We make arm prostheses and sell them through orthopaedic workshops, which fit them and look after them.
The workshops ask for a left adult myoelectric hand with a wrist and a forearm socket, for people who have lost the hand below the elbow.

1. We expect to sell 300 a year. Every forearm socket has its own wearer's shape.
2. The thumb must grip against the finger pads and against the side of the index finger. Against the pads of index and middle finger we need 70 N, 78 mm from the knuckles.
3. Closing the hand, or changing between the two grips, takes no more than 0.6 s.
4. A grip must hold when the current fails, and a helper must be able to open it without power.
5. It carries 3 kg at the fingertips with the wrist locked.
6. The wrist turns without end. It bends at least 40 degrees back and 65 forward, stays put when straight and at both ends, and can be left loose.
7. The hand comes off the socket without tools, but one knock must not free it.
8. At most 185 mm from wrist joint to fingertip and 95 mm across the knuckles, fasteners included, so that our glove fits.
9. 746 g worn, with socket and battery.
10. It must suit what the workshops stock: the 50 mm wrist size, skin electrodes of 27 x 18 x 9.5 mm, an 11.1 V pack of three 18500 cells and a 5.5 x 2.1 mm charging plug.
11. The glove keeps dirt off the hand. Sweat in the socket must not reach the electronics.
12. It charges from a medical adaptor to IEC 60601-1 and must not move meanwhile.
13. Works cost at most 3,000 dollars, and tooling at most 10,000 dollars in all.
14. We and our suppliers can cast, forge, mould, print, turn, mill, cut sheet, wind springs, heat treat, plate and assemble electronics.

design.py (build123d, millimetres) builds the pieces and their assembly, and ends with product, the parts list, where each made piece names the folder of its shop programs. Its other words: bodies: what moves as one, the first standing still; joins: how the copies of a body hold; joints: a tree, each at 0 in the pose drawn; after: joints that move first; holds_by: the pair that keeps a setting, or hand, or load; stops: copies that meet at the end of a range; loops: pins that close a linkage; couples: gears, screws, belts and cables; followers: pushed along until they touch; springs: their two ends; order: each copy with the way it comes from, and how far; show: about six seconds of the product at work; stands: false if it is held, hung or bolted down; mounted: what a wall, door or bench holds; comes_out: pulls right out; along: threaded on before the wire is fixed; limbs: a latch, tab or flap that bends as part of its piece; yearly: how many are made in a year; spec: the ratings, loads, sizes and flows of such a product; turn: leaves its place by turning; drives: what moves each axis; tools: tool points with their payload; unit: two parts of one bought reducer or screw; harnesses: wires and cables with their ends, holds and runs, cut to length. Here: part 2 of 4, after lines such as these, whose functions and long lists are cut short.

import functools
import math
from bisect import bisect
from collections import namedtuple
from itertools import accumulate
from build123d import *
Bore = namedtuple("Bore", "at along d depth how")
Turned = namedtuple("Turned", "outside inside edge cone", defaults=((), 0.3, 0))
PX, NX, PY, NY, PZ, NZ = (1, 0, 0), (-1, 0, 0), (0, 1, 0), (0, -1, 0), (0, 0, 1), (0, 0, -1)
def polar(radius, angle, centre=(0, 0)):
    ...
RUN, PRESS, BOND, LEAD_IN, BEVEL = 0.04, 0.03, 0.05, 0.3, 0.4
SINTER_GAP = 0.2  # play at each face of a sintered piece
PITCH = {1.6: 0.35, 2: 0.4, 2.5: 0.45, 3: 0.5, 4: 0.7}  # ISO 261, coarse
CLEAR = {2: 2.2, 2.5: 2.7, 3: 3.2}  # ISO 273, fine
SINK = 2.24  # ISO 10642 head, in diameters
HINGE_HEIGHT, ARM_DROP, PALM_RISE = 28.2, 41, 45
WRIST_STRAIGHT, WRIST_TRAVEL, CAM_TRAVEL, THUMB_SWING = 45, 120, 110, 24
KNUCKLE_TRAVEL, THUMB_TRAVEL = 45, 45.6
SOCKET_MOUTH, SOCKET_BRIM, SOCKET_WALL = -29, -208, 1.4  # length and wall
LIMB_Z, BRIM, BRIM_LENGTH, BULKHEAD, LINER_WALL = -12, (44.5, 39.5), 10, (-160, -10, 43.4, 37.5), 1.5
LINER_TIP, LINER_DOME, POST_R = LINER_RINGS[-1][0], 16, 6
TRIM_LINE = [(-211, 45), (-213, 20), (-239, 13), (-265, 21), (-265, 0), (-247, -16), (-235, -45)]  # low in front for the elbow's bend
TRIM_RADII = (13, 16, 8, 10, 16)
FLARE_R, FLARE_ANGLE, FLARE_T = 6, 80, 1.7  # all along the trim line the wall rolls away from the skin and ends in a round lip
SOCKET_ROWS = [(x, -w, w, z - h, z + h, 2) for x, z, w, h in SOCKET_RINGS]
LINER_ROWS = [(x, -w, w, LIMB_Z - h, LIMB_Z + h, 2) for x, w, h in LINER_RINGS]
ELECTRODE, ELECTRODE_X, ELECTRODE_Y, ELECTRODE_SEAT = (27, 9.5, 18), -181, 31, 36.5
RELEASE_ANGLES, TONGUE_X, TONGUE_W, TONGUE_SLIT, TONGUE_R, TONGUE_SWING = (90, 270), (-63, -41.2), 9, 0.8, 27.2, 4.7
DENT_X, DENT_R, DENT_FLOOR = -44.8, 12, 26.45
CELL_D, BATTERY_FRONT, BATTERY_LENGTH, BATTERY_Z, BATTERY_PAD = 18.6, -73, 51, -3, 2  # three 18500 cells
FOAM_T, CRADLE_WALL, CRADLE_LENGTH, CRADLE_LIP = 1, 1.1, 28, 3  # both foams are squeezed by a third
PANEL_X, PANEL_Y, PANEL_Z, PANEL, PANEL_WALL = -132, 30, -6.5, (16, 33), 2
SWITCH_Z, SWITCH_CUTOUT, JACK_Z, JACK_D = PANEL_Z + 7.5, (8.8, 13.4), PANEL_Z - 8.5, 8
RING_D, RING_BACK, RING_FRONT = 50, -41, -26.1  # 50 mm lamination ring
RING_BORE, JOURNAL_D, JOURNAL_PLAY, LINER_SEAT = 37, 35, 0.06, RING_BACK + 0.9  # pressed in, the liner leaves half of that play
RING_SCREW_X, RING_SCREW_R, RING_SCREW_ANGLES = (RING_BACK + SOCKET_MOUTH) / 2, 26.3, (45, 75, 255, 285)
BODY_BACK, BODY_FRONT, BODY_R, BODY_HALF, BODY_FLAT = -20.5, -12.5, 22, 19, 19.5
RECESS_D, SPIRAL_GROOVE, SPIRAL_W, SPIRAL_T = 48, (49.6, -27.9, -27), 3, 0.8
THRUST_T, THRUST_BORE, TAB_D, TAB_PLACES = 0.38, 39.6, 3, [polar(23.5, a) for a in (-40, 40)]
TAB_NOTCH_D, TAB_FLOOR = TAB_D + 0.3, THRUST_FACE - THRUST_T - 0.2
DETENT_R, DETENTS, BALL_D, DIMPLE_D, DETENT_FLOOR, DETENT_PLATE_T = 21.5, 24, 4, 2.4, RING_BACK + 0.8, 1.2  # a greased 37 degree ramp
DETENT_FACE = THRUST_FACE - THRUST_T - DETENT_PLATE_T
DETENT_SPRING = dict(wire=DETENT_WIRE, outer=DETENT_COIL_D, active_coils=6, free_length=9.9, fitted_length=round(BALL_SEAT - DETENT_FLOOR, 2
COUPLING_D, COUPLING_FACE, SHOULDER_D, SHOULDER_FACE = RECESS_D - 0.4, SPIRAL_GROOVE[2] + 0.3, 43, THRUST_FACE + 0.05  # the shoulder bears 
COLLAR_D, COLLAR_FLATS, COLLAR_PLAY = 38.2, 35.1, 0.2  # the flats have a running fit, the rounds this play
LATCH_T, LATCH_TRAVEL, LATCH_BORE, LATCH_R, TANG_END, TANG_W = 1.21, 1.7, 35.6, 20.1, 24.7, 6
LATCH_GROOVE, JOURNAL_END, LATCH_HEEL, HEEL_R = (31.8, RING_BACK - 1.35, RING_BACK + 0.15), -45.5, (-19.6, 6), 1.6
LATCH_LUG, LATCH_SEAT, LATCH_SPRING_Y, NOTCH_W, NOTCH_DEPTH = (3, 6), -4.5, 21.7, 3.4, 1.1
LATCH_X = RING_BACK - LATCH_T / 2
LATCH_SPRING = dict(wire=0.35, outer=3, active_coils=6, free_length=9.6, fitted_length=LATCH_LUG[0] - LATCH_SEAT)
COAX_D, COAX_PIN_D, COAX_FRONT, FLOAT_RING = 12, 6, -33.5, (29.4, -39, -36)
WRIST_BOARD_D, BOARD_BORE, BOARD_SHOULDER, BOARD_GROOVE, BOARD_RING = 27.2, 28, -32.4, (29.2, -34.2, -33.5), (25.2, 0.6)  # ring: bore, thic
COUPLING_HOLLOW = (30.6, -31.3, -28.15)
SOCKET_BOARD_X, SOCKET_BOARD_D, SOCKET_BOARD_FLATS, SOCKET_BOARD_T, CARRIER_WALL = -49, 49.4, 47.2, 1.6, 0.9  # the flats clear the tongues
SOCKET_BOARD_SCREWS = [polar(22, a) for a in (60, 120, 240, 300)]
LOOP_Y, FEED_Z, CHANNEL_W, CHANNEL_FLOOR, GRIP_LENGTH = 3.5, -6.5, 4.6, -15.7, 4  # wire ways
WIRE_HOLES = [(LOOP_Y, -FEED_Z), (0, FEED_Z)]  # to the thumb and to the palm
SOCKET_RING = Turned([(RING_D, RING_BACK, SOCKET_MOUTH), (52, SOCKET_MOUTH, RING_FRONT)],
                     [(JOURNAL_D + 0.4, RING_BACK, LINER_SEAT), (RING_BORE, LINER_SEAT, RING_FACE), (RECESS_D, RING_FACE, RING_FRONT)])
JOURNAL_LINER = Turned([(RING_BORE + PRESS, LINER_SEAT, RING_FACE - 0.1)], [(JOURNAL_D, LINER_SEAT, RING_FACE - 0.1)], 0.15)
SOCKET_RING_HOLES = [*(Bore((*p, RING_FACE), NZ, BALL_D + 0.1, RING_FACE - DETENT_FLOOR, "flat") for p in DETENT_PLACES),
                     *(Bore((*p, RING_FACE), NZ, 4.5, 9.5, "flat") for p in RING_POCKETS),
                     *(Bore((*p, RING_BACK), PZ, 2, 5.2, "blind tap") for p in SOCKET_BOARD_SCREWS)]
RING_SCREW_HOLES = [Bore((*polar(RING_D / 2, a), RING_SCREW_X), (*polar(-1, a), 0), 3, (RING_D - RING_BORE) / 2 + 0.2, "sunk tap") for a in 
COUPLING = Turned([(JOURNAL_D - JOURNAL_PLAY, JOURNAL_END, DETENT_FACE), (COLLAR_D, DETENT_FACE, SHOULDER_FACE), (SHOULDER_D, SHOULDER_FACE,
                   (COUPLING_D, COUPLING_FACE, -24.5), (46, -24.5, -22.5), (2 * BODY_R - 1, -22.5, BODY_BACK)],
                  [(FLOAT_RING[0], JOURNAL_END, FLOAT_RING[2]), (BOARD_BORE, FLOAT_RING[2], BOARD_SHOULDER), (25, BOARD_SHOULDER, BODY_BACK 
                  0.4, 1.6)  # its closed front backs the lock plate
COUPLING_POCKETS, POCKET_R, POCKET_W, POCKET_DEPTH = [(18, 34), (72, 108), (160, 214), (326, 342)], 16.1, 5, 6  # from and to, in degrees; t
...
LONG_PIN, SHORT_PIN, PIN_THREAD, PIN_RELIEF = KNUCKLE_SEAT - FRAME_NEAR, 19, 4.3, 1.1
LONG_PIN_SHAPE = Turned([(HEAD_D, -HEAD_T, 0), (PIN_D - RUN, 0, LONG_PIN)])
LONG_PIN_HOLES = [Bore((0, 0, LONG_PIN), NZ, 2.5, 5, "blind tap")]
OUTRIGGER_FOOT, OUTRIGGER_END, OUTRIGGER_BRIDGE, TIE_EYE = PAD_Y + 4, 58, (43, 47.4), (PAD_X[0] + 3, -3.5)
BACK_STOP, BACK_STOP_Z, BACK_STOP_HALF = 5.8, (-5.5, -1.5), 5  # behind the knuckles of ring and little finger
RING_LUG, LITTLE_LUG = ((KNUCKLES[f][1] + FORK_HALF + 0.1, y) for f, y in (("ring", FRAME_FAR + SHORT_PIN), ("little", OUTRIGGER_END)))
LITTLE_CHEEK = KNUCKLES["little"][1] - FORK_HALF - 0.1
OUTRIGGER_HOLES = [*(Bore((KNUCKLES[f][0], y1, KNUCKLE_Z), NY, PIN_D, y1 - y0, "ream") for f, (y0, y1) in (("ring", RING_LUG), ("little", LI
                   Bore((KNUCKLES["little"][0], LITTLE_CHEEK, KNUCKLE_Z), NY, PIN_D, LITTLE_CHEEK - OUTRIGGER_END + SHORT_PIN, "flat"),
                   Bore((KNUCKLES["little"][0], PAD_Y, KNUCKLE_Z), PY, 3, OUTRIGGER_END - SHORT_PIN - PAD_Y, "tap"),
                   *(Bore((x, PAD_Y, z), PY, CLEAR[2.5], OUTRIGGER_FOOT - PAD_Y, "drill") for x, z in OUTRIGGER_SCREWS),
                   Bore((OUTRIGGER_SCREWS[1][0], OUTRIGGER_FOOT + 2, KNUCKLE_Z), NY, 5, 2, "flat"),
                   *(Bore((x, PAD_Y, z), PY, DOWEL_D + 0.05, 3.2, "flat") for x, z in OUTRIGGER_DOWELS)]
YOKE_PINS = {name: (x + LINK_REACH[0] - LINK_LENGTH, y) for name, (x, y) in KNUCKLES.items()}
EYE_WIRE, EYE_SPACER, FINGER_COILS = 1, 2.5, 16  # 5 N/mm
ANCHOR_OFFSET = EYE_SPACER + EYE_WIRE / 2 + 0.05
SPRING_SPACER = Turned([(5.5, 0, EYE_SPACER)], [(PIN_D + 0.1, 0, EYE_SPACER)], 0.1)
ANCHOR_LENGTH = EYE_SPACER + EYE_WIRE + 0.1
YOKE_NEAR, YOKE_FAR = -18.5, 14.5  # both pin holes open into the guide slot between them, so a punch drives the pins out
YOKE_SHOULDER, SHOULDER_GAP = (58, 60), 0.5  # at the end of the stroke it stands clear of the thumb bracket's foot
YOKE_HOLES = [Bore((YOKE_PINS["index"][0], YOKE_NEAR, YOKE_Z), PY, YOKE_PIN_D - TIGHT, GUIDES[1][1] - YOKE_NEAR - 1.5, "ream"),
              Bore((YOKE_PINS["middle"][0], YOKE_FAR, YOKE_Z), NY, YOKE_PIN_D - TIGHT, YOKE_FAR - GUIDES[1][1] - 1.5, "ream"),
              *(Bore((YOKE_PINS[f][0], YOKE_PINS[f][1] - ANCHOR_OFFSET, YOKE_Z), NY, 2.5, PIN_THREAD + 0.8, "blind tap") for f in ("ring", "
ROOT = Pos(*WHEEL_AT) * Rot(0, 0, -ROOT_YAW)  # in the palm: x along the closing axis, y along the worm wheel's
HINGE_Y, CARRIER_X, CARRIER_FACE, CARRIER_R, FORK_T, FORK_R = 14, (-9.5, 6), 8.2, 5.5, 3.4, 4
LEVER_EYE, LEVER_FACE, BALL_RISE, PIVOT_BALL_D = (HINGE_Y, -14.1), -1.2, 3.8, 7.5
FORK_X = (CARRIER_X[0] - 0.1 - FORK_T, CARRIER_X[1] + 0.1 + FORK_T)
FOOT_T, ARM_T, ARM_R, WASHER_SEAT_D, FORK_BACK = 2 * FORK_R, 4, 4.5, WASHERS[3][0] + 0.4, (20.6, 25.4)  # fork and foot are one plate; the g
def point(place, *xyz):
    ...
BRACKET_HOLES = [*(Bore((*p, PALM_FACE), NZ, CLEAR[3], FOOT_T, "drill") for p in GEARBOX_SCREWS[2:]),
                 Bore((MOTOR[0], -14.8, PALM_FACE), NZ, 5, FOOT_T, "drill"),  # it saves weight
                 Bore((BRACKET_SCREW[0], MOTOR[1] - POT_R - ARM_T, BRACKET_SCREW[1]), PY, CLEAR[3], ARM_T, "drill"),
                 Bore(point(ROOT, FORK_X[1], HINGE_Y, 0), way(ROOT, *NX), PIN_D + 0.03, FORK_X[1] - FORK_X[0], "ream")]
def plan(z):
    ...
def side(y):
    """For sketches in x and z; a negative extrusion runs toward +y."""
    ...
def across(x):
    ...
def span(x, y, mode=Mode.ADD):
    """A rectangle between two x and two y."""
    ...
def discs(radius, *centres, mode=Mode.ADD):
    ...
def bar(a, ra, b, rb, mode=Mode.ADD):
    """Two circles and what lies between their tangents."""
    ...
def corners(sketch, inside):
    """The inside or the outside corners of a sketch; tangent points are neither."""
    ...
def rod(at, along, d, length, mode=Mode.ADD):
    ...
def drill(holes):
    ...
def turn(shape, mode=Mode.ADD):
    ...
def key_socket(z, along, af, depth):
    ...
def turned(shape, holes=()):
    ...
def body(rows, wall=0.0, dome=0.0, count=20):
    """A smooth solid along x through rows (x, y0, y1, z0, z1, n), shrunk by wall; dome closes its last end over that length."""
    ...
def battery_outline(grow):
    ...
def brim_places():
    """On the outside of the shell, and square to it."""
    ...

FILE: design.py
def make_forearm_socket():
    with BuildPart() as fittings:  # seat of the ring, battery cradle and switch panel
        with BuildSketch(across(BATTERY_FRONT - CRADLE_LENGTH)):
            with Locations((0, BATTERY_Z)):
                add(battery_outline(FOAM_T + CRADLE_WALL))
                with PolarLocations(26, 3, 30):
                    Rectangle(14, 1.2)
        extrude(amount=CRADLE_LENGTH + FOAM_T + CRADLE_WALL)
        with BuildSketch(side(PANEL_Y - PANEL_WALL)):
            with Locations((PANEL_X, PANEL_Z)):
                RectangleRounded(PANEL[0] + 3, PANEL[1] + 3, 4.5)
        extrude(amount=-12)
        rod((SOCKET_MOUTH, 0, 0), NX, RING_D + 6, SOCKET_MOUTH - RING_BACK - 1)
        add(body(SOCKET_ROWS, SOCKET_WALL / 2), mode=Mode.INTERSECT)
    with BuildPart() as socket:
        add(body(SOCKET_ROWS))
        add(body(SOCKET_ROWS, SOCKET_WALL), mode=Mode.SUBTRACT)
        add(fittings.part)
        for x, grow in ((BATTERY_FRONT + FOAM_T, FOAM_T), (BATTERY_FRONT + 3, -CRADLE_LIP)):
            with BuildSketch(across(x)):
                with Locations((0, BATTERY_Z)):
                    add(battery_outline(grow))
            extrude(amount=-40, mode=Mode.SUBTRACT)
        with BuildSketch(side(PANEL_Y)):
            with Locations((PANEL_X, PANEL_Z)):
                RectangleRounded(*PANEL, 3)
        extrude(amount=-12, mode=Mode.SUBTRACT)
        with BuildSketch(side(PANEL_Y)):
            with Locations((PANEL_X, SWITCH_Z)):
                Rectangle(*SWITCH_CUTOUT)
            discs(JACK_D / 2 + SINTER_GAP, (PANEL_X, JACK_Z))
        extrude(amount=PANEL_WALL, mode=Mode.SUBTRACT)
        rod((SOCKET_MOUTH, 0, 0), NX, RING_D + 0.3, SOCKET_MOUTH - RING_BACK + 1, Mode.SUBTRACT)
        for angle in RELEASE_ANGLES:  # each tongue presses one latch slide
            level = lambda r: Plane((0, *polar(r, angle)), x_dir=PX, z_dir=(0, *polar(1, angle)))
            with BuildSketch(level(TANG_END + 0.1)):
                span((TONGUE_X[1] - 2.5, TONGUE_X[1] + 0.4), (-TANG_W / 2, TANG_W / 2))
            extrude(amount=1.2)
            with Locations((DENT_X, *polar(DENT_FLOOR + DENT_R, angle))):
                Sphere(DENT_R, rotation=(90, 0, 0), mode=Mode.SUBTRACT)
            with BuildSketch(level(TONGUE_R)):
                span((TONGUE_X[0], TONGUE_X[1] + TONGUE_SLIT), (-TONGUE_W / 2 - TONGUE_SLIT, TONGUE_W / 2 + TONGUE_SLIT))
                span(TONGUE_X, (-TONGUE_W / 2, TONGUE_W / 2), Mode.SUBTRACT)
            extrude(amount=3.5, both=True, mode=Mode.SUBTRACT)
        with Locations(*brim_places()):
            Cylinder(1.55, 6, mode=Mode.SUBTRACT)
        for angle in RING_SCREW_ANGLES:
            head = (RING_SCREW_X, *polar(RING_SCREW_R, angle))
            rod(head, (0, *polar(1, angle)), 3 * SINK, 1, Mode.SUBTRACT)
            drill([Bore(head, (0, *polar(-1, angle)), 3, SOCKET_WALL, "sink")])
    return socket.part


def brim_flare(cavity, trim, count=48):
    """One side of the rolled brim, lofted along the line in which the trim cuts the limb's cavity."""
    half = split(cavity & trim, Plane.ZX, mode=Mode.PRIVATE)
    skin = half.faces().filter_by(GeomType.BSPLINE)
    rim = Wire(edge for edge in skin.edges() if edge.center().X < SOCKET_BRIM and edge.center().Y > 1)
    with BuildSketch() as lip:  # x out of the opening, y away from the limb
        with Locations((0, FLARE_R + 0.05)):
            SlotArc(Edge.make_circle(FLARE_R - FLARE_T / 2, start_angle=265, end_angle=270 + FLARE_ANGLE), FLARE_T)
    sections = []
    for k in range(count + 1):
        at, heading = rim @ (k / count), rim % (k / count)
        away = min(skin, key=lambda face: face.distance_to(at)).normal_at(at)
        onward = away.cross(heading) * math.copysign(1, (rim @ 0).Z - LIMB_Z)
        sections.append(Plane(at, x_dir=onward, z_dir=onward.cross(away)) * lip.sketch.face().outer_wire())
    return Solid.make_loft(sections)


def make_inner_socket():
    fit, cavity = SOCKET_WALL + SINTER_GAP, body(LINER_ROWS, LINER_WALL, LINER_DOME, 30)
    with BuildPart() as trim:
        with BuildSketch(side(0).shift_origin((0, 0, LIMB_Z))) as outline:
            Polygon(*TRIM_LINE, (0, TRIM_LINE[-1][1]), (0, TRIM_LINE[0][1]), align=None)
            for corner, radius in zip(TRIM_LINE[1:], TRIM_RADII):
                fillet(outline.vertices().sort_by_distance((*corner, 0))[0], radius)
        extrude(amount=50, both=True)
    flare = brim_flare(cavity, trim.part)
    with BuildPart() as liner:
        add(body(LINER_ROWS, 0, LINER_DOME, 30))
        add(trim.part, mode=Mode.INTERSECT)
        # A shoulder takes the push along the arm; band and bulkhead take its bending, so that the screws only keep the shell on.
        with BuildSketch(across(SOCKET_BRIM)):
            with Locations((0, LIMB_Z)):
                Ellipse(*BRIM)
        extrude(amount=-LINER_WALL)
        with BuildSketch(across(SOCKET_BRIM)):
            with Locations((0, LIMB_Z)):
                Ellipse(BRIM[0] - fit, BRIM[1] - fit)
                Ellipse(BRIM[0] - fit - LINER_WALL, BRIM[1] - fit - 2.3, mode=Mode.SUBTRACT)
        extrude(amount=BRIM_LENGTH)
        with Locations(*(place * Pos(0, 0, -fit - 0.5) for place in brim_places())):
            Cylinder(3.2, 7, align=(Align.CENTER, Align.CENTER, Align.MAX))
        with BuildSketch(across(BULKHEAD[0])):
            with Locations((0, BULKHEAD[1])):
                Ellipse(BULKHEAD[2] - fit - 0.1, BULKHEAD[3] - fit - 0.1)
            discs(6.5, *((sense * (ELECTRODE_SEAT + 3), LIMB_Z - 5) for sense in (1, -1)), mode=Mode.SUBTRACT)
        extrude(amount=-1.2)
        with BuildSketch(across(LINER_TIP - 1)):
            discs(POST_R, (0, LIMB_Z))
            discs(POST_R - 1.5, (0, LIMB_Z), mode=Mode.SUBTRACT)
        extrude(amount=BATTERY_FRONT - BATTERY_LENGTH - BATTERY_PAD - LINER_TIP + 1)
        for sense in (1, -1):  # the electrodes are bedded all round in silicone adhesive, which keeps sweat out of the shell
            for grow, depth, mode in ((2, 6.5, Mode.ADD), (SINTER_GAP, 10, Mode.SUBTRACT)):
                with BuildSketch(side(sense * ELECTRODE_SEAT)):
                    with Locations((ELECTRODE_X, LIMB_Z)):
                        RectangleRounded(ELECTRODE[0] + 2 * grow, ELECTRODE[2] + 2 * grow, 2 + grow)
                extrude(amount=sense * depth, mode=mode)
        add(cavity, mode=Mode.SUBTRACT)
        add(flare)
        add(flare.mirror(Plane.ZX))
        with Locations(*brim_places()):
            Cylinder(1.1, 14.2, mode=Mode.SUBTRACT)
    return liner.part


def make_electrode():
    with BuildPart() as electrode:
        with BuildSketch(side(ELECTRODE_Y)):
            RectangleRounded(ELECTRODE[0], ELECTRODE[2], 2)
        extrude(amount=-ELECTRODE[1])
        with BuildSketch(side(ELECTRODE_Y)):
            with GridLocations(9, 1, 3, 1):
                RectangleRounded(5, 13, 1.5)
        extrude(amount=0.5)
        with BuildSketch(side(ELECTRODE_SEAT)):
            Rectangle(ELECTRODE[0] + 4, 5)
        extrude(amount=-2)
    return electrode.part


def make_battery():
    with BuildPart() as battery:
        with BuildSketch(across(0)):
            add(battery_outline(0))
        extrude(amount=-BATTERY_LENGTH)
    return battery.part


def make_battery_wrap():
    with BuildPart() as wrap:
        for x, grow, mode in ((FOAM_T, FOAM_T, Mode.ADD), (0, 0, Mode.SUBTRACT), (FOAM_T, -CRADLE_LIP - 2, Mode.SUBTRACT)):
            with BuildSketch(across(x)):
                add(battery_outline(grow))
            extrude(amount=-CRADLE_LENGTH - 4 - x, mode=mode)
    return wrap.part


def make_switch():
    with BuildPart() as switch:
        for z0, z1, w, h in ((0, 1.5, 10.5, 15), (1.5, 3.5, 7, 11), (-10, 0, SWITCH_CUTOUT[0] - 0.3, SWITCH_CUTOUT[1] - 0.3),
                             (-PANEL_WALL - 2, -PANEL_WALL, 4, SWITCH_CUTOUT[1] + 0.7), (-12, -10, 2, 6)):
            with BuildSketch(plan(z0)):
                Rectangle(w, h)
            extrude(amount=z1 - z0)
    return switch.part


def make_jack():  # 5.5 x 2.1 barrel socket
    with BuildPart() as jack:
        turn(Turned([(6.5, -13, -8), (JACK_D, -8, 0), (10, 0, 2)]))
        rod((0, 0, 2), NZ, 5.6, 9, Mode.SUBTRACT)
        rod((0, 0, 1), NZ, 2, 9)
    return jack.part


def make_jack_nut():
    with BuildPart() as nut:
        with BuildSketch():
            RegularPolygon(6.5, 6, major_radius=False)
            Circle(JACK_D / 2, mode=Mode.SUBTRACT)
        extrude(amount=4)
    return nut.part


def round_board(d, bore, screws, thickness):
    with BuildPart() as board:
        with BuildSketch():
            Circle(d / 2)
            if screws:
                discs(CLEAR[2] / 2, *screws, mode=Mode.SUBTRACT)
            if bore:
                Circle(bore / 2, mode=Mode.SUBTRACT)
        extrude(amount=thickness)
    return board.part


def make_socket_board():
    with BuildPart() as board:
        add(round_board(SOCKET_BOARD_D, 0, SOCKET_BOARD_SCREWS, SOCKET_BOARD_T))
        Box(2 * SOCKET_BOARD_D, SOCKET_BOARD_FLATS, 4 * SOCKET_BOARD_T, mode=Mode.INTERSECT)
    return board.part


# ================================================================ wrist
def latch_planes(z):
    """One for each slide, with x toward its tongue."""
    return [plan(z).rotated((0, 0, angle)) for angle in RELEASE_ANGLES]


def make_socket_ring(holes=SOCKET_RING_HOLES + RING_SCREW_HOLES):
    with BuildPart() as ring:
        turn(SOCKET_RING)
        turn(Turned([SPIRAL_GROOVE], edge=0), Mode.SUBTRACT)
        with BuildSketch(plan(RING_FRONT)):  # notches for the thrust washer's tabs
            discs(TAB_NOTCH_D / 2, *TAB_PLACES)
        extrude(amount=TAB_FLOOR - RING_FRONT, mode=Mode.SUBTRACT)
        with BuildSketch(*latch_planes(RING_BACK)):  # rooms for the latch springs
            bar((LATCH_SEAT - 0.2, LATCH_SPRING_Y), NOTCH_W / 2, (LATCH_LUG[0] + 0.2, LATCH_SPRING_Y), NOTCH_W / 2)
        extrude(amount=NOTCH_DEPTH, mode=Mode.SUBTRACT)
        drill(holes)
    return ring.part


def make_journal_liner():
    return turned(JOURNAL_LINER)


def make_thrust_washer():  # greased
    with BuildPart() as washer:
        with BuildSketch() as outline:
            Circle((RECESS_D - COLLAR_PLAY) / 2)
            discs(TAB_D / 2, *TAB_PLACES)
            fillet(corners(outline, inside=True), 0.2)
            Circle(THRUST_BORE / 2, mode=Mode.SUBTRACT)
        extrude(amount=THRUST_T)
    return washer.part


def make_coupling_ring(holes=COUPLING_HOLES):
    with BuildPart() as coupling:
        turn(COUPLING)
        turn(Turned([(RING_D, *LATCH_GROOVE[1:])], [LATCH_GROOVE], 0), Mode.SUBTRACT)
        for groove in (BOARD_GROOVE, COUPLING_HOLLOW):
            turn(Turned([groove], edge=0), Mode.SUBTRACT)
        with BuildSketch(plan(DETENT_FACE)):  # flats of the collar
            Circle(RING_D / 2)
            RegularPolygon(COLLAR_FLATS / 2, 6, major_radius=False, mode=Mode.SUBTRACT)
        extrude(amount=SHOULDER_FACE - DETENT_FACE, mode=Mode.SUBTRACT)
        with BuildSketch(plan(BODY_BACK)):
            for start, end in COUPLING_POCKETS:
                SlotArc(Edge.make_circle(POCKET_R, start_angle=start, end_angle=end), POCKET_W)
        extrude(amount=-POCKET_DEPTH, mode=Mode.SUBTRACT)
        drill(holes)
    return coupling.part


def make_detent_plate(stock=0.0):
    with BuildSketch() as collar:
        Circle((COLLAR_D + COLLAR_PLAY) / 2)
        RegularPolygon((COLLAR_FLATS + RUN) / 2 - stock, 6, major_radius=False, mode=Mode.INTERSECT)
    with BuildPart() as plate:
        with BuildSketch(plan(-stock)):
            Circle((RECESS_D - COLLAR_PLAY) / 2)
            add(collar.sketch, mode=Mode.SUBTRACT)
            with PolarLocations(DETENT_R, DETENTS):
                Circle(DIMPLE_D / 2, mode=Mode.SUBTRACT)
        extrude(amount=DETENT_PLATE_T + 2 * stock)
    return plate.part


def make_latch_slide():  # the coupling's cone pushes it aside, and it springs into the groove
    with BuildPart() as slide:
        with BuildSketch(plan(-LATCH_T / 2)) as outline:
            discs(LATCH_R, (LATCH_TRAVEL / 2, 0))
            Polygon((-RING_D, LATCH_HEEL[1]), (0, LATCH_HEEL[1]), (0, 0), (RING_D, 0), (0, RING_D), align=None, mode=Mode.INTERSECT)
            span((0, TANG_END), (-TANG_W / 2, TANG_W / 2))
            bar(LATCH_HEEL, HEEL_R, (0, LATCH_HEEL[1]), HEEL_R)
            span(LATCH_LUG, (0, LATCH_SPRING_Y + LATCH_SPRING["outer"] / 2))
            discs(LATCH_BORE / 2, (LATCH_TRAVEL, 0), mode=Mode.SUBTRACT)
            fillet(corners(outline, inside=False), 0.3)
            bar((LATCH_LUG[0] - 2.5, LATCH_SPRING_Y), 0.85, (LATCH_LUG[0] + 1, LATCH_SPRING_Y), 0.85)
        extrude(amount=LATCH_T)
    return slide.part


def make_board_carrier():  # guides the latch slides, centres the coaxial plug and covers the board's solder side
    room, floor, bore, trough = RING_BACK - LATCH_T - SINTER_GAP, JOURNAL_END - 0.5, JOURNAL_D + 1, LATCH_X - NOTCH_W / 2
    spring_x, spring_y = (LATCH_SEAT, LATCH_LUG[0] + SINTER_GAP), (LATCH_SPRING_Y - NOTCH_W / 2, LATCH_SPRING_Y + NOTCH_W / 2)
    with BuildPart() as carrier:
        turn(Turned([(bore + 2 * CARRIER_WALL, floor - CARRIER_WALL, room - CARRIER_WALL), (SOCKET_BOARD_D, room - CARRIER_WALL, RING_BACK)],
                    [(COAX_D + SINTER_GAP, floor - CARRIER_WALL, floor), (bore, floor, RING_BACK)], 0))
        with BuildSketch(plan(room)):
            discs(2.4, *SOCKET_BOARD_SCREWS)
        extrude(amount=SOCKET_BOARD_X - room)
        with BuildSketch(*latch_planes(room)):  # troughs of the springs
            span((spring_x[0] - CARRIER_WALL, spring_x[1] + CARRIER_WALL), (bore / 2 + 0.1, RING_D))
            Circle(SOCKET_BOARD_D / 2, mode=Mode.INTERSECT)
        extrude(amount=trough - CARRIER_WALL - room)
        with BuildSketch(*latch_planes(RING_BACK)):  # their seats reach into the socket ring
            discs(NOTCH_W / 2 - SINTER_GAP, (LATCH_SEAT - 0.2, LATCH_SPRING_Y))
            span(spring_x, spring_y, Mode.SUBTRACT)
        extrude(amount=NOTCH_DEPTH - SINTER_GAP)
        with BuildSketch(plan(room)):  # the ends of this room stop both slides
            SlotOverall(2 * LATCH_R + LATCH_TRAVEL + 0.1, 2 * (LATCH_R + SINTER_GAP), rotation=RELEASE_ANGLES[0])
            for screw in SOCKET_BOARD_SCREWS:
                bar((0, 0), 0.9, screw, 0.9)
        extrude(amount=RING_BACK - room, mode=Mode.SUBTRACT)
        with BuildSketch(*latch_planes(room)):  # ways of tang, heel and lug
            span((0, RING_D), (-TANG_W / 2 - SINTER_GAP, TANG_W / 2 + SINTER_GAP))
            span((-RING_D, 0), (LATCH_HEEL[1] - HEEL_R - SINTER_GAP, LATCH_HEEL[1] + HEEL_R + SINTER_GAP))
            span((LATCH_SEAT, LATCH_LUG[0]), (bore / 2, LATCH_SPRING_Y))
            span((LATCH_LUG[0], LATCH_LUG[1] + 2 * SINTER_GAP), (bore / 2, RING_D))
        extrude(amount=RING_BACK - room, mode=Mode.SUBTRACT)
        with BuildSketch(*latch_planes(RING_BACK)):
            span(spring_x, spring_y)
        extrude(amount=trough - RING_BACK, mode=Mode.SUBTRACT)
        with BuildSketch(plan(RING_BACK)):
            discs(CLEAR[2] / 2, *SOCKET_BOARD_SCREWS)
        with BuildSketch(*latch_planes(RING_BACK)):
            span((TANG_END - LATCH_TRAVEL - 0.4, RING_D), (-TONGUE_W / 2 - 0.5, TONGUE_W / 2 + 0.5))
        extrude(amount=SOCKET_BOARD_X - RING_BACK, mode=Mode.SUBTRACT)
    return carrier.part


def make_coax_plug():
    return turned(Turned([(COAX_D, SOCKET_BOARD_X, JOURNAL_END - 0.5), (COAX_PIN_D, JOURNAL_END - 0.5, COAX_FRONT - 2)]))


def make_coax_socket():
    return turned(Turned([(COAX_D, JOURNAL_END, COAX_FRONT)], [(COAX_PIN_D + 0.1, JOURNAL_END, COAX_FRONT - 1.5)]))


def make_float_ring():  # it centres the coaxial socket softly, so that this follows its plug and the journal alone carries the hand
    return tube(FLOAT_RING[0] - BOND, COAX_D + BOND, FLOAT_RING[2] - FLOAT_RING[1])


def make_wrist_board():
    return round_board(WRIST_BOARD_D, 0, (), BOARD_T)

def make_wrist_body(holes=WRIST_BODY_HOLES):
    with BuildPart() as wrist:
        with BuildSketch(across(BODY_BACK)):
            Circle(BODY_R)
            Rectangle(2 * BODY_HALF, 2 * BODY_FLAT, mode=Mode.INTERSECT)
        extrude(amount=BODY_FRONT - BODY_BACK)
        with BuildSketch(side(-BODY_HALF), side(LUG_INSIDE)):
            Circle(BARREL_R)
            span((BODY_FRONT, 0), (-BARREL_R, BARREL_R))
        extrude(amount=LUG_INSIDE - BODY_HALF)
        with BuildSketch(across(BODY_FRONT)):
            discs(SCALLOP_R, *SCALLOPS)
        extrude(amount=-SCALLOP_DEPTH, mode=Mode.SUBTRACT)
        # Groove, window and spring seat of the lock
        with BuildSketch(across(BODY_BACK)):
            span((TOOTH_Y[0], BODY_HALF), (-LOCK_SLOT / 2, LOCK_SLOT / 2))
        extrude(amount=GROOVE_FLOOR - BODY_BACK, mode=Mode.SUBTRACT)
        bite = math.sqrt(LOCK_SLOT ** 2 - LOCK_T ** 2) / 2  # how far the tooth runs into a round end
        with BuildSketch(across(BODY_BACK)):
            bar((TOOTH_Y[0] - LOCK_TRAVEL + bite, 0), LOCK_SLOT / 2, (TOOTH_Y[1] + WEDGE_RESERVE - bite, 0), LOCK_SLOT / 2)
        extrude(amount=BODY_FRONT - BODY_BACK + 0.3, mode=Mode.SUBTRACT)
        rod((STEM_X, BODY_HALF, 0), NY, BUTTON_D + 2 * SINTER_GAP, BODY_HALF - LOCK_SEAT, Mode.SUBTRACT)
        with BuildSketch(across(BODY_BACK)):  # wire ways to the hood and to the far side
            bar(WIRE_HOLES[0], CHANNEL_W / 2, (LOOP_Y, BODY_R), CHANNEL_W / 2)
            bar(WIRE_HOLES[1], CHANNEL_W / 2, (BODY_R, FEED_Z), CHANNEL_W / 2)
        extrude(amount=CHANNEL_FLOOR - BODY_BACK, mode=Mode.SUBTRACT)
        drill(holes)
    return wrist.part


def make_wrist_cheek(holes=CHEEK_HOLES):
    with BuildPart() as cheek:
        with BuildSketch(side(CHEEK_FACE)) as outline:
            Circle(CHEEK_R)
            span((CHEEK_BACK, 0), (-CHEEK_R, CHEEK_R))
            fillet(corners(outline, inside=False), 1)
        extrude(amount=-CHEEK_T)
        rod((0, -BODY_HALF, 0), PY, SPIGOT_D - RUN, BODY_HALF - LUG_INSIDE)
        rod((0, -LUG_INSIDE, 0), NY, PIVOT_D, -LUG_INSIDE - PIVOT_END, Mode.SUBTRACT)
        rod((0, CHEEK_FACE, 0), PY, DISH_D, DISH_DEPTH, Mode.SUBTRACT)
        if holes:
            chamfer(cheek.edges().group_by(Axis.Y)[-1], LEAD_IN)
            chamfer(cheek.faces().sort_by(Axis.Y)[0].outer_wire().edges(), BEVEL)
        with BuildSketch(side(-LUG_INSIDE)):  # room for the bend of the spring's leg
            bar((LEG_R, 0), COIL_WIRE / 2 + 0.15, polar(1, -90 - LEG_LAG, (LEG_R, 0)), COIL_WIRE / 2 + 0.15)
        extrude(amount=KNEE_DEPTH, mode=Mode.SUBTRACT)
        drill(holes)
    return cheek.part


def headed_pin(shape, holes=()):
    with BuildPart() as pin:
        turn(shape)
        key_socket(shape.outside[0][1], PZ, KEY_AF, KEY_DEPTH)
        drill(holes)
    return pin.part


def make_wrist_pivot():
    return headed_pin(WRIST_PIVOT, WRIST_PIVOT_HOLES)


def wedge_half(y):
    """Half the thickness of the lock's tooth, and half the width of its slots."""
    return LOCK_T / 2 - (y - WEDGE_START) * math.tan(math.radians(WEDGE_ANGLE))


def make_wrist_rocker(holes=(KNEE_HOLE, *ROCKER_HOLES, *ROCKER_POCKETS)):
    with BuildPart() as rocker:
        with BuildSketch(side(-BARREL_HALF)):
            bar((0, 0), BARREL_R, (6, PALM_FACE + 4), 4)
            bar((0, 0), BARREL_R, (6.5, 6), 3)
            span((6, NECK_X), (PALM_FACE, HEEL_SOLE))
            span((HEEL_END - 0.05, NECK_X), (HEEL_SOLE, BARREL_R), mode=Mode.SUBTRACT)
        extrude(amount=-2 * BARREL_HALF)
        with BuildSketch(side(RELIEF_Y)):  # the released tooth runs here, and stops on the outer walls of the end slots
            SlotArc(Edge.make_circle(SLOT_FLOOR + 2.55, start_angle=FIRST_SLOT + RELIEF_INSET, end_angle=FIRST_SLOT + WRIST_TRAVEL - RELIEF_INSET), 5)
        extrude(amount=BARREL_HALF, mode=Mode.SUBTRACT)
        throat = WEDGE_START - (LOCK_SLOT - LOCK_T) / 2 / math.tan(math.radians(WEDGE_ANGLE))
        for x, z in (polar(SLOT_FLOOR, FIRST_SLOT + angle) for angle in LOCK_ANGLES):  # tapered locking slots
            with BuildSketch(Plane((x, 0, z), x_dir=PY, z_dir=(x, 0, z))):
                bar((-BODY_HALF, 0), LOCK_SLOT / 2, (throat, 0), LOCK_SLOT / 2)
                bar((throat, 0), LOCK_SLOT / 2, (SLOT_Y, 0), wedge_half(SLOT_Y))
            extrude(amount=4, mode=Mode.SUBTRACT)
        rod((0, COIL_FLOOR, 0), NY, COIL_ROOM_D, BARREL_HALF + COIL_FLOOR, Mode.SUBTRACT)  # room of the centring spring
        with BuildSketch(side(KNEE_SWING_Y)):  # the leg that the cheek holds swings here
            SlotArc(Edge.make_circle(LEG_R - 2.1, start_angle=FIRST_SLOT - 190, end_angle=FIRST_SLOT + WRIST_TRAVEL - 170), COIL_WIRE + 4.4)
        extrude(amount=BARREL_HALF + KNEE_SWING_Y, mode=Mode.SUBTRACT)
        drill(holes)
    return rocker.part


def make_wrist_sleeve():
    return turned(WRIST_SLEEVE)


def make_centring_spring():
    with BuildPart() as spring:
        with BuildLine() as path:
            coils = Helix(COIL_PITCH, COIL_LENGTH, COIL_R)
            for end, sense in ((0, -1), (1, 1)):
                start, heading, axial = coils @ end, (coils % end) * sense, Vector(0, 0, sense)
                run = LEG_BEND_R / math.hypot(heading.X, heading.Y)
                knee = TangentArc(start, start + (heading + axial) * run, tangent=heading) @ 1
                Line(knee, (knee.X, knee.Y, start.Z + sense * (LEG_BEND_R + LEG_LENGTH)))
        with BuildSketch(Plane(path.wire() @ 0, x_dir=NX, z_dir=path.wire() % 0)):
            Circle(COIL_WIRE / 2)
        sweep(path=path.wire())
    return spring.part


def make_lock_plate(stock=0.0):
    back, front, stem = BODY_BACK + LOCK_PLAY, GROOVE_FLOOR - LOCK_PLAY, (STEM_X - STEM_W / 2, STEM_X + STEM_W / 2)
    with BuildPart() as plate:
        with BuildSketch() as outline:
            span((back, front), (TOOTH_Y[0], LOCK_SEAT - 1))
            span((back, -TOOTH_TIP), TOOTH_Y)
            span(stem, (0, BUTTON_Y + 4))
            discs(0.8, (front, TOOTH_Y[1] + 0.8), mode=Mode.SUBTRACT)
            fillet(corners(outline, inside=True), 0.5)
        extrude(amount=LOCK_T / 2 + stock, both=True)
        if not stock:
            with BuildSketch(across(WEDGE_ROOT)):  # flanks of the wedge
                for sense in (1, -1):
                    Polygon((WEDGE_START, sense * LOCK_T / 2), (SLOT_Y, sense * wedge_half(SLOT_Y)), (SLOT_Y, sense * LOCK_T), align=None)
            extrude(amount=5, dir=PX, mode=Mode.SUBTRACT)
    return plate.part


def make_lock_button():  # it stands less far out than the socket's ring beside it
    with BuildPart() as button:
        rod((0, 0, 0), PY, BUTTON_D, BUTTON_LENGTH)
        rod((0, 0, 0), PY, PIP_D, BUTTON_LENGTH + PIP_LENGTH)
        fillet(button.edges().sort_by(Axis.Y)[-1], 0.6)
        Box(STEM_W + 0.3, 8, LOCK_T + 0.2, mode=Mode.SUBTRACT)
    return button.part


def make_lock_catch():  # parked, its tail rests on the wrist pivot's head
    with BuildPart() as catch:
        with BuildSketch() as outline:
            bar((CATCH_ARMS[0], 0), CATCH_R, (CATCH_ARMS[1], 0), CATCH_R)
            Circle(3.6)
            fillet(corners(outline, inside=True), 2)
            Circle(PIN_D / 2 + 0.05, mode=Mode.SUBTRACT)
        extrude(amount=CATCH_T)
    return catch.part


def make_cable_hood():
    with BuildPart() as hood:
        with BuildSketch(side(HOOD_Y[0])) as outline:
            Polygon(*HOOD_SIDE, align=None)
            fillet(outline.vertices().sort_by(Axis.Y)[-2:], 4)
        extrude(amount=HOOD_Y[0] - HOOD_Y[1])
        rod((TUNNEL_X, LOOP_Y, BODY_FLAT), PZ, 3.6, 14, Mode.SUBTRACT)
        rod((*HOOD_SCREW, BODY_FLAT), PZ, CLEAR[2], 2, Mode.SUBTRACT)
        rod((*HOOD_SCREW, BODY_FLAT + 2), PZ, 4.2, 12, Mode.SUBTRACT)
        with BuildSketch(side(HOOD_Y[0])):  # lip that clocks it on the wrist body
            span((BODY_FRONT + 0.1, BODY_FRONT + 2), (BODY_FLAT - 2, BODY_FLAT))
        extrude(amount=HOOD_Y[0] - HOOD_Y[1])
    return hood.part


def coil(spring):
    return tube(spring["outer"], spring["outer"] - 2 * spring["wire"], spring["fitted_length"])


def make_detent_spring():
    return coil(DETENT_SPRING)


def make_latch_spring():
    return coil(LATCH_SPRING)


def make_lock_spring():
    return coil(LOCK_SPRING)


# ================================================================ palm
def make_palm_frame(holes=FRAME_HOLES):
    knuckle = (KNUCKLES["index"][0], KNUCKLE_Z)
    tip, near = knuckle[0] + LUG_R + 1, MOTOR[1] - POT_R
    web = [(50, -8), (WEB_END, FRAME_NEAR), (tip, FRAME_NEAR), (tip, FRAME_FAR), (45, FRAME_FAR)]
    with BuildPart() as frame:
        with BuildSketch(plan(PALM_FACE)) as outline:  # pot and knuckle web
            discs(POT_R, MOTOR)
            Polygon(*web, align=None)
            fillet(corners(outline, inside=True), 6)
        extrude(amount=WEB_TOP - PALM_FACE)
        with BuildSketch(plan(PALM_FACE)) as outline:  # pad for the outrigger
            span(PAD_X, (MOTOR[1], PAD_Y))
            span((MOTOR[0], WEB_END), (MOTOR[1], FRAME_FAR))
            discs(POT_R, MOTOR)
            fillet(corners(outline, inside=True), 3.3)
        extrude(amount=PAD_TOP - PALM_FACE)
        with BuildSketch(plan(PALM_FACE)):  # seat of the thumb bracket
            span((MOTOR[0], WEB_END), (near, MOTOR[1]))
        extrude(amount=BOSS_TOP - PALM_FACE)
        with BuildSketch(plan(PALM_FACE)) as outline:  # neck, and the ears for the cap's screws
            discs(POT_R, MOTOR)
            span((NECK_X, MOTOR[0]), (-BARREL_HALF, BARREL_HALF))
            discs(EAR_R, *CAP_SCREWS[1:])
            fillet(corners(outline, inside=True), 3.3)
        extrude(amount=HEEL_TOP - PALM_FACE)
        with BuildSketch(plan(HEEL_SOLE)) as outline:
            discs(POT_R, MOTOR)
            discs(EAR_R, *CAP_SCREWS)
            fillet(corners(outline, inside=True), 3.3)
            span(BLOCK_X, (BLOCK_Y, MOTOR[1]))
        extrude(amount=POT_RIM - HEEL_SOLE)
        with BuildSketch(plan(HEEL_SOLE)):  # heel that laps over the rocker
            span((HEEL_END, NECK_X), (-BARREL_HALF, BARREL_HALF))
        extrude(amount=HEEL_TOP - HEEL_SOLE)
        with BuildSketch(side(FRAME_NEAR)):  # taper of the knuckle lugs
            Polygon((WEB_END + 3, WEB_TOP), polar(LUG_R, 80, knuckle), polar(LUG_R, -81, knuckle), (WEB_END + 2, PALM_FACE),
                    (tip, PALM_FACE), (tip, WEB_TOP), align=None)
            discs(LUG_R, knuckle, mode=Mode.SUBTRACT)
        extrude(amount=FRAME_NEAR - FRAME_FAR, mode=Mode.SUBTRACT)
        with BuildSketch(plan(PALM_FACE)):  # forks of index and middle finger
            with Locations(*((SLOT_X + 15, KNUCKLES[f][1]) for f in ("index", "middle"))):
                RectangleRounded(30, 2 * FORK_HALF, 3.3)
        extrude(amount=WEB_TOP - PALM_FACE, mode=Mode.SUBTRACT)
        with BuildSketch(plan(PALM_FACE)):
            for start, end, radius in WEB_POCKETS:
                bar(start, radius, end, radius)
        extrude(amount=WEB_TOP - WEB_SKIN - PALM_FACE, mode=Mode.SUBTRACT)
        for d, floor in ((POT_BORE, POT_FLOOR), (GEARBOX_PILOT + 0.2, PALM_FACE)):
            rod((*MOTOR, POT_RIM), NZ, d, POT_RIM - floor, Mode.SUBTRACT)
        with BuildSketch(side(PAD_Y)):  # window for the plug of the control board
            with Locations((MOTOR[0], PAD_TOP + 0.5 + WINDOW[1] / 2)):
                RectangleRounded(*WINDOW, 1.7)
        extrude(amount=10, mode=Mode.SUBTRACT)
        if holes:
            chamfer(frame.faces().sort_by(Axis.Z)[-1].outer_wire().edges(), BEVEL)
            chamfer(frame.faces().sort_by(Axis.Y)[0].edges().filter_by_position(Axis.X, SLOT_X + 1, tip), BEVEL)
        drill(holes)
    return frame.part


def make_motor_cap(holes=CAP_HOLES):
    with BuildPart() as cap:
        turn(MOTOR_CAP)
        with BuildSketch(plan(CAP_SPIGOT)) as outline:  # flange with three ears
            Circle(CAP_FLANGE_D / 2)
            discs(EAR_R - 0.3, *(hole.at[:2] for hole in CAP_HOLES))
            fillet(corners(outline, inside=True), 3.3)
        extrude(amount=CAP_TOP - CAP_SPIGOT, mode=Mode.INTERSECT)
        for d, depth in ((SEAL_SEAT_D, SEAL_T), (RELEASE_HOLE_D, 1)):  # way in for the release key
            rod((0, 0, CAP_TOP), NZ, d, depth, Mode.SUBTRACT)
        drill(holes)
    return cap.part


def make_motor_flange(holes=MOTOR_FLANGE_HOLES):
    with BuildPart() as flange:
        turn(MOTOR_FLANGE)
        with BuildSketch(plan(BOARD_Z)):  # the board lies on a seat and four bosses, clear of its tracks
            Circle(POT_R)
            Circle(BOARD_SEAT_D / 2, mode=Mode.SUBTRACT)
            discs(BOARD_BOSS_R, *BOARD_SCREWS, mode=Mode.SUBTRACT)
        extrude(amount=FLANGE_TOP - BOARD_Z, mode=Mode.SUBTRACT)
        drill(holes)
    return flange.part


def make_bearing_spacer():
    return turned(BEARING_SPACER)


def make_rotor_shaft():
    with BuildPart() as shaft:
        turn(ROTOR_SHAFT)
        key_socket(DISC_Z[2], NZ, KEY_AF, KEY_DEPTH)
        with BuildSketch(plan(SHAFT_END)):
            span((SHAFT_FLAT, SHAFT_D), (-SHAFT_D, SHAFT_D))
        extrude(amount=GEARBOX_TOP - SHAFT_END + 0.3, mode=Mode.SUBTRACT)
    return shaft.part


def make_rotor_disc():
    return turned(ROTOR_DISC, ROTOR_DISC_HOLES)


def make_control_board():
    return round_board(CONTROL_BOARD_D, CONTROL_BOARD_BORE, BOARD_SCREWS, BOARD_T)


def make_stator():
    with BuildPart() as stator:
        with BuildSketch(plan(STACK[0])):
            Circle(STATOR_D / 2)
            with PolarLocations(13, 12, 15):
                Rectangle(9, 1.2, mode=Mode.SUBTRACT)
            Circle(STATOR_BORE / 2, mode=Mode.SUBTRACT)
        extrude(amount=STACK[1] - STACK[0])
        with BuildSketch(plan(STACK[0] - WINDING)):
            with PolarLocations(11.5, 12):
                Rectangle(5.6, 3.8)
        extrude(amount=STACK[1] - STACK[0] + 2 * WINDING)
        for x, y in PHASE_PINS:  # the three phase tails pass under the magnets
            with BuildSketch(Plane((x, y, 0), x_dir=(x, y, 0), z_dir=(y, -x, 0))):
                span((-0.35, 0.35), (BOARD_Z + BOARD_T, MAGNET_END - 1))
                span((-4, 0.35), (MAGNET_END - 1.5, MAGNET_END - 1))
                span((-4, -3.3), (MAGNET_END - 1.5, STACK[0]))
            extrude(amount=0.35, both=True)
    return stator.part


GEARBOX_HOLES = [*(Bore((x - MOTOR[0], y - MOTOR[1], POT_FLOOR), PZ, 3, GEARBOX_TOP - POT_FLOOR, "tap") for x, y in GEARBOX_SCREWS),
                 *(Bore((*p, GEARBOX_TOP), NZ, 2, 3.5, "tap") for p in BOARD_SCREWS)]
OUTPUT_HOLES = [*(Bore((*p, OUTPUT_FACE), PZ, 3, OUTPUT_DEPTH, "tap") for p in CAM_SCREWS), *(Bore((*p, OUTPUT_FACE), PZ, 3.01, OUTPUT_DEPTH, "ream") for p in CAM_DOWELS)]


def make_gearbox_case():
    room = OUTPUT_FACE + OUTPUT_T + 0.1
    return turned(Turned([(GEARBOX_PILOT, PALM_FACE, POT_FLOOR), (POT_BORE - RUN, POT_FLOOR, GEARBOX_TOP)],
                         [(OUTPUT_D + 0.1, PALM_FACE, room), (5.1, room, GEARBOX_TOP)]), GEARBOX_HOLES)


def make_gearbox_output():
    return turned(Turned([(OUTPUT_D, OUTPUT_FACE, OUTPUT_FACE + OUTPUT_T)]), OUTPUT_HOLES)


def make_gearbox_sun():
    end = OUTPUT_FACE + OUTPUT_T + 0.1
    with BuildPart() as sun:
        with BuildSketch(plan(end)):
            Circle(2.5)
            Circle((SHAFT_D + RUN) / 2, mode=Mode.SUBTRACT)
            span((SHAFT_FLAT + RUN / 2, 2), (-1.3, 1.3))
        extrude(amount=GEARBOX_TOP - end)
        drill([Bore((0, 0, GEARBOX_TOP), NZ, SHAFT_D + RUN, LEAD_IN, "ream")])
    return sun.part


def make_cam():
    return turned(CAM, CAM_HOLES)


def make_cam_block(lead_in=True):  # greased; it turns on the cam and slides in the yoke at 28 MPa when the drive stalls
    with BuildPart() as block:
        with BuildSketch():
            RectangleRounded(CAM_BLOCK - RUN, CAM_BLOCK - RUN, CAM_BLOCK_R)
            Circle(CAM_D / 2, mode=Mode.SUBTRACT)
        extrude(amount=YOKE_T)
        if lead_in:
            chamfer(block.faces().sort_by(Axis.Z)[0].inner_wires()[0].edges(), LEAD_IN)
    return block.part


def make_crank(holes=CRANK_HOLES):
    with BuildPart() as crank:
        with BuildSketch(plan(CAM_FACE)):
            eyes = [(CAM_SCREWS[0], 4.4), (CRANK_PIN, EYE_R), (CAM_DOWELS[0], 3.2), (CAM_SCREWS[1], 4.4), (CAM_DOWELS[1], 3.2)]
            for a, b in zip(eyes, eyes[1:] + eyes[:1]):
                bar(*a, *b)
        extrude(amount=-CRANK_T)
        drill(holes)
    return crank.part


def make_yoke(holes=YOKE_HOLES):
    (index_x, _), (ring_x, ring_y), (little_x, little_y) = (YOKE_PINS[f] for f in ("index", "ring", "little"))
    rail, nose, front = GUIDES[0][1] - 4, GUIDES[1][1], index_x + 3
    ring_y, little_y = ring_y - ANCHOR_OFFSET, little_y - ANCHOR_OFFSET
    with BuildPart() as yoke:
        with BuildSketch(plan(YOKE_BOTTOM)) as outline:
            Polygon((14, rail), *zip(YOKE_SHOULDER, (rail, YOKE_NEAR)), (front, YOKE_NEAR), (front, nose - 9), (front + 7, nose - 3), (front + 7, nose + 3), (front, nose + 9),
                    (front, YOKE_FAR), (ring_x + 4, YOKE_FAR), (ring_x + 4, ring_y), (50, ring_y),
                    (50, 31), (little_x + 4, 36), (little_x + 4, little_y), (little_x - 4, little_y), (27, 12), (14, -2), align=None)
            fillet(corners(outline, inside=True), 2.5)
            fillet(corners(outline, inside=False), 1.2)
            with Locations(*((index_x + 4.8, YOKE_PINS[f][1]) for f in ("index", "middle"))):
                RectangleRounded(20, LINK_ROOM, 1.7, mode=Mode.SUBTRACT)
            for x, y in GUIDES:
                bar((x - 0.1, y), PIN_D / 2 + 0.02, (x + STROKE + 0.1, y), PIN_D / 2 + 0.02, Mode.SUBTRACT)
            with Locations((MOTOR[0] + ECCENTRIC[0], MOTOR[1] + (ECCENTRIC[1] + ECCENTRICITY) / 2)):
                RectangleRounded(CAM_BLOCK, CAM_BLOCK + ECCENTRICITY - ECCENTRIC[1] + 0.6, CAM_BLOCK_R, mode=Mode.SUBTRACT)
        extrude(amount=YOKE_T)
        drill(holes)
    return yoke.part


def make_guide_post():
    return turned(GUIDE_POST)


def make_guide_washer():
    return turned(GUIDE_WASHER)


def make_outrigger(holes=OUTRIGGER_HOLES):
    (ring_x, ring_y), (little_x, _) = KNUCKLES["ring"], KNUCKLES["little"]
    (back, front), beam_end, top = OUTRIGGER_BRIDGE, ring_x - 9.5, KNUCKLE_Z + LUG_R
    with BuildPart() as outrigger:
        with BuildSketch(plan(KNUCKLE_Z - LUG_R)) as outline:  # foot, beam, bridge and lugs
            span((PAD_X[0], front), (PAD_Y, OUTRIGGER_FOOT))
            span((back, beam_end), (PAD_Y, RING_LUG[1]))
            span(OUTRIGGER_BRIDGE, (PAD_Y, OUTRIGGER_END))
            span((back, little_x + 3), (PAD_Y, LITTLE_CHEEK))
            span((back, ring_x), RING_LUG)
            span((back, little_x), LITTLE_LUG)
            fillet(corners(outline, inside=True), 1.7)
        extrude(amount=2 * LUG_R)
        for x, (y0, y1) in ((ring_x, RING_LUG), (little_x, LITTLE_LUG)):
            rod((x, y0, KNUCKLE_Z), PY, 2 * LUG_R, y1 - y0)
        with BuildSketch(plan(BACK_STOP_Z[0])):  # the tangs of the sprung fingers meet these when they are bent back
            Polygon((ring_x - BACK_STOP, RING_LUG[1]), (little_x + 2, RING_LUG[1]), (little_x + 2, PAD_Y), (beam_end, ring_y - BACK_STOP_HALF),
                    (ring_x - BACK_STOP, ring_y - BACK_STOP_HALF), align=None)
            span((back, little_x - BACK_STOP), (LITTLE_CHEEK, LITTLE_LUG[0]))
        extrude(amount=BACK_STOP_Z[1] - BACK_STOP_Z[0])
        with BuildSketch(side(PAD_Y)):  # eye for a cable tie
            span((TIE_EYE[0] - 3, TIE_EYE[0] + 3), (top, BACK_STOP_Z[1]))
        extrude(amount=PAD_Y - OUTRIGGER_FOOT)
        with BuildSketch(side(PAD_Y)):
            with Locations(TIE_EYE):
                SlotOverall(4, 1.9)
        extrude(amount=PAD_Y - OUTRIGGER_FOOT, mode=Mode.SUBTRACT)
        drill(holes)
    return outrigger.part


# ================================================================ fingers
@functools.cache
def finger_skin(little, wall=0.0):
    finger = LITTLE if little else FINGER
    return body([(x, -half, half, low, high, 2.7) for x, half, low, high in finger.rows], wall, finger.tip, 34)


def arch():
    """The room that the knuckle lugs and levers take out of a finger's root."""
    rod((ARCH[0], -12, ARCH[1]), PY, 2 * ARCH_R, 24, Mode.SUBTRACT)

@functools.cache
def finger_blank(little):
    """The core without the slits of its tangs."""
    finger = LITTLE if little else FINGER
    with BuildPart() as core:
        with BuildSketch(side(0)) as spine:
            Polygon(*finger.spine, align=None)
            fillet([v for v in spine.vertices() if -7 < v.Y < 10], 2)
        extrude(amount=12, both=True)
        add(finger_skin(little, SKIN), mode=Mode.INTERSECT)
        with BuildSketch(side(0)) as root:
            Polygon(*ROOT_SIDE, align=None)
            fillet([v for v in root.vertices() if v.X < CAP_END], 1.5)
        extrude(amount=ROOT_HALF, both=True)
        with BuildSketch(side(0)):  # slot in which the link swings
            for heading in (180 + PALM_RISE - 4, 180 + PALM_RISE + KNUCKLE_TRAVEL + 4):
                bar(LINK_PIN, LINK_EYES[0] + 0.4, polar(14, heading, LINK_PIN), 4.2)
        extrude(amount=LINK_ROOM / 2 + SINTER_GAP, both=True, mode=Mode.SUBTRACT)
        with BuildSketch(plan(1.5)):  # the thick root is hollowed under its cap
            with Locations((LINK_PIN[0] - 1, 0)):
                SlotOverall(12.5, 4.2)
        extrude(amount=8, mode=Mode.SUBTRACT)
        with BuildSketch(across(finger.key[0])):  # the silicone runs through this tunnel, which keys the pads to the core
            with Locations((0, finger.key[1])):
                SlotOverall(9, 4.2)
        extrude(amount=9, both=True, mode=Mode.SUBTRACT)
        for (x, z), d in (((0, 0), BUSH_D), (LINK_PIN, PIN_D)):  # clearance: the tangs bear on bush and pin
            rod((x, -ROOT_HALF, z), PY, d + SINTER_GAP, 2 * ROOT_HALF, Mode.SUBTRACT)
    return core.part


@functools.cache
def make_finger_core(little=False):
    way_in = polar(-20, FINGER_TANG_RISE, FINGER_TANG[0]), polar(-20, 45, FINGER_TANG[3])
    with BuildPart() as core:
        add(finger_blank(little))
        with BuildSketch(*(side(sense * (FINGER_TANG_Y + FINGER_TANG_T / 2)) for sense in (-1, 1))) as slit:  # open toward the wrist
            Polygon(*way_in, *FINGER_TANG[3:], align=None)
            offset(amount=EPOXY, kind=Kind.INTERSECTION)
            fillet(corners(slit, inside=True), 8)
        extrude(amount=FINGER_TANG_T / 2 + EPOXY, both=True, mode=Mode.SUBTRACT)
    return core.part


def make_finger_tang(holes=TANG_HOLES):
    with BuildPart() as tang:
        with BuildSketch() as outline:
            Polygon(*FINGER_TANG, align=None)
            fillet(corners(outline, inside=True), 8)
            fillet(corners(outline, inside=False), 1)
            discs(2, (8.5, 1.3), mode=Mode.SUBTRACT)  # the epoxy keys through it
        extrude(amount=FINGER_TANG_T)
        drill(holes)
    return tang.part


@functools.cache
def finger_envelope(little):
    """What the silicone and the core inside it fill together."""
    with BuildPart() as envelope:
        add(finger_skin(little))
        split(bisect_by=across(CAP_END))
    return envelope.part


def make_finger_cover(little=False):
    with BuildPart() as cover:
        add(finger_envelope(little))
        add(finger_blank(little), mode=Mode.SUBTRACT)
    return cover.part


def make_little_finger_core():
    return make_finger_core(True)


def make_little_finger_cover():
    return make_finger_cover(True)


def make_knuckle_cap():
    with BuildPart() as cap:
        add(finger_skin(False))
        with BuildSketch(side(0)):
            span((-12, CAP_END - BOND), (-2.5, 20))
        extrude(amount=12, both=True, mode=Mode.INTERSECT)
        arch()
        with BuildSketch(side(0)):
            Polygon(*ROOT_SIDE, align=None)
        extrude(amount=ROOT_HALF + SINTER_GAP, both=True, mode=Mode.SUBTRACT)
    return cap.part


def make_root_lever(holes=LEVER_HOLES):
    with BuildPart() as lever:
        with BuildSketch():
            bar((0, 0), 4.6, LINK_PIN, 3.9)
        extrude(amount=PLATE_T)
        drill(holes)
    return lever.part


def make_knuckle_bush():
    return turned(KNUCKLE_BUSH)


def make_link_pin():
    return headed_pin(LINK_PIN_SHAPE, LINK_PIN_HOLES)


def shoulder_screw(length, thread=3, head=HEAD_D):
    return Turned([(head, -HEAD_T, 0), (PIN_D - RUN, 0, length), (thread - 1.4 * PITCH[thread], length, length + PIN_RELIEF), (thread, length + PIN_RELIEF, length + PIN_THREAD)])


SPRING_ANCHOR = shoulder_screw(ANCHOR_LENGTH, 2.5, 5.5)


def make_catch_pin():
    return headed_pin(shoulder_screw(CATCH_PIN))


def make_long_knuckle_pin():
    return headed_pin(LONG_PIN_SHAPE, LONG_PIN_HOLES)


def make_short_knuckle_pin():
    return headed_pin(shoulder_screw(SHORT_PIN))


# Either link alone bears the stalled drive. Its eyes are hard anodised inside too, with room for the coat, and run greased on their pins.
FINGER_LINK_HOLES = [Bore((0, 0, LINK_W / 2), NZ, PIN_D + 0.03, LINK_W, "ream"), Bore((-LINK_LENGTH, 0, LINK_W / 2), NZ, YOKE_PIN_D + 0.1, LINK_W, "drill")]


def make_finger_link(holes=FINGER_LINK_HOLES, window=LINK_WINDOW):
    with BuildPart() as link:
        with BuildSketch() as outline:
            Circle(LINK_EYES[0])
            discs(LINK_EYES[1], (-LINK_LENGTH, 0))
            span((-LINK_LENGTH, 0), (-LINK_SHANK / 2, LINK_SHANK / 2))
            fillet(corners(outline, inside=True), 6)
            for hole in holes:
                discs(hole.d / 2, hole.at[:2], mode=Mode.SUBTRACT)
        extrude(amount=LINK_W / 2, both=True)
        if holes:
            chamfer([edge for face in link.faces().filter_by(Axis.Z) for rim in face.inner_wires() for edge in rim.edges()], LEAD_IN)
        if window:
            with BuildSketch(side(0)):
                with Locations((-LINK_LENGTH / 2, 0)):
                    SlotOverall(*window)
            extrude(amount=LINK_EYES[0], both=True, mode=Mode.SUBTRACT)
    return link.part


def make_finger_spring():
    mean = (PIN_D + EYE_WIRE) / 2
    with BuildPart() as spring:
        with BuildSketch():
            with Locations((-LINK_LENGTH / 2, mean)):
                with GridLocations(EYE_WIRE, 1, FINGER_COILS, 1):
                    RegularPolygon(EYE_WIRE / 2, 8, major_radius=False, rotation=22.5)
        revolve(axis=Axis.X)
        for x, toward in ((0, -1), (-LINK_LENGTH, 1)):
            with BuildSketch():
                discs(mean + EYE_WIRE / 2, (x, 0))
                span((x + toward * mean, x + toward * (mean + 1.2)), (-0.3, mean + 0.1))
                discs(mean - EYE_WIRE / 2, (x, 0), mode=Mode.SUBTRACT)
            extrude(amount=EYE_WIRE / 2, both=True)
    return spring.part


def make_spring_spacer():
    return turned(SPRING_SPACER)


def make_spring_anchor():
    return headed_pin(SPRING_ANCHOR)


# ================================================================ thumb
def make_thumb_bracket(holes=BRACKET_HOLES):
    at = lambda x, y: point(ROOT, x, y, 0)[:2]
    near, front, edge, gap = MOTOR[1] - POT_R, HINGE_Y - FORK_R, -10.9, (FORK_X[0] + FORK_T, FORK_X[1] - FORK_T)
    relief = [(x - STROKE - SHOULDER_GAP, y) for x, y in zip(YOKE_SHOULDER, (edge, YOKE_NEAR))]  # room for the yoke's shoulder
    with BuildPart() as bracket:
        with BuildSketch(plan(PALM_FACE)) as outline:  # fork of the closing axis
            Polygon(at(FORK_X[0], front), at(gap[0], front), at(gap[0], FORK_BACK[0]), at(LEVER_FACE - 3, FORK_BACK[0]), at(LEVER_FACE + 1, FORK_BACK[1]),
                    at(gap[1], FORK_BACK[1]), at(gap[1], front), at(FORK_X[1], front), at(FORK_X[1], HINGE_Y + FORK_R), (BRACKET_SCREW[0] + 1, near - ARM_T - 0.5),
                    (BRACKET_SCREW[0] + 1, near + 0.4), *reversed(relief), (30.5, edge), at(FORK_X[0] - 2.3, FORK_BACK[0] + 2), at(FORK_X[0], HINGE_Y + FORK_R), align=None)
            fillet([outline.vertices().sort_by_distance((*p, 0))[0] for p in relief], 2.5)
            fillet(corners(outline, inside=True), 1.3)
            fillet(corners(outline, inside=False), 1)
        extrude(amount=-FOOT_T)
        with BuildSketch(side(near)):  # arm up to the side of the frame
            bar(BRACKET_SCREW, ARM_R, (BRACKET_SCREW[0] - ARM_R + 2.5, PALM_FACE - 2), 2.5)
        extrude(amount=ARM_T)
        rod((BRACKET_SCREW[0], near - ARM_T, BRACKET_SCREW[1]), NY, WASHER_SEAT_D, 8, Mode.SUBTRACT)  # seat of the washer
        drill(holes)
    return bracket.part
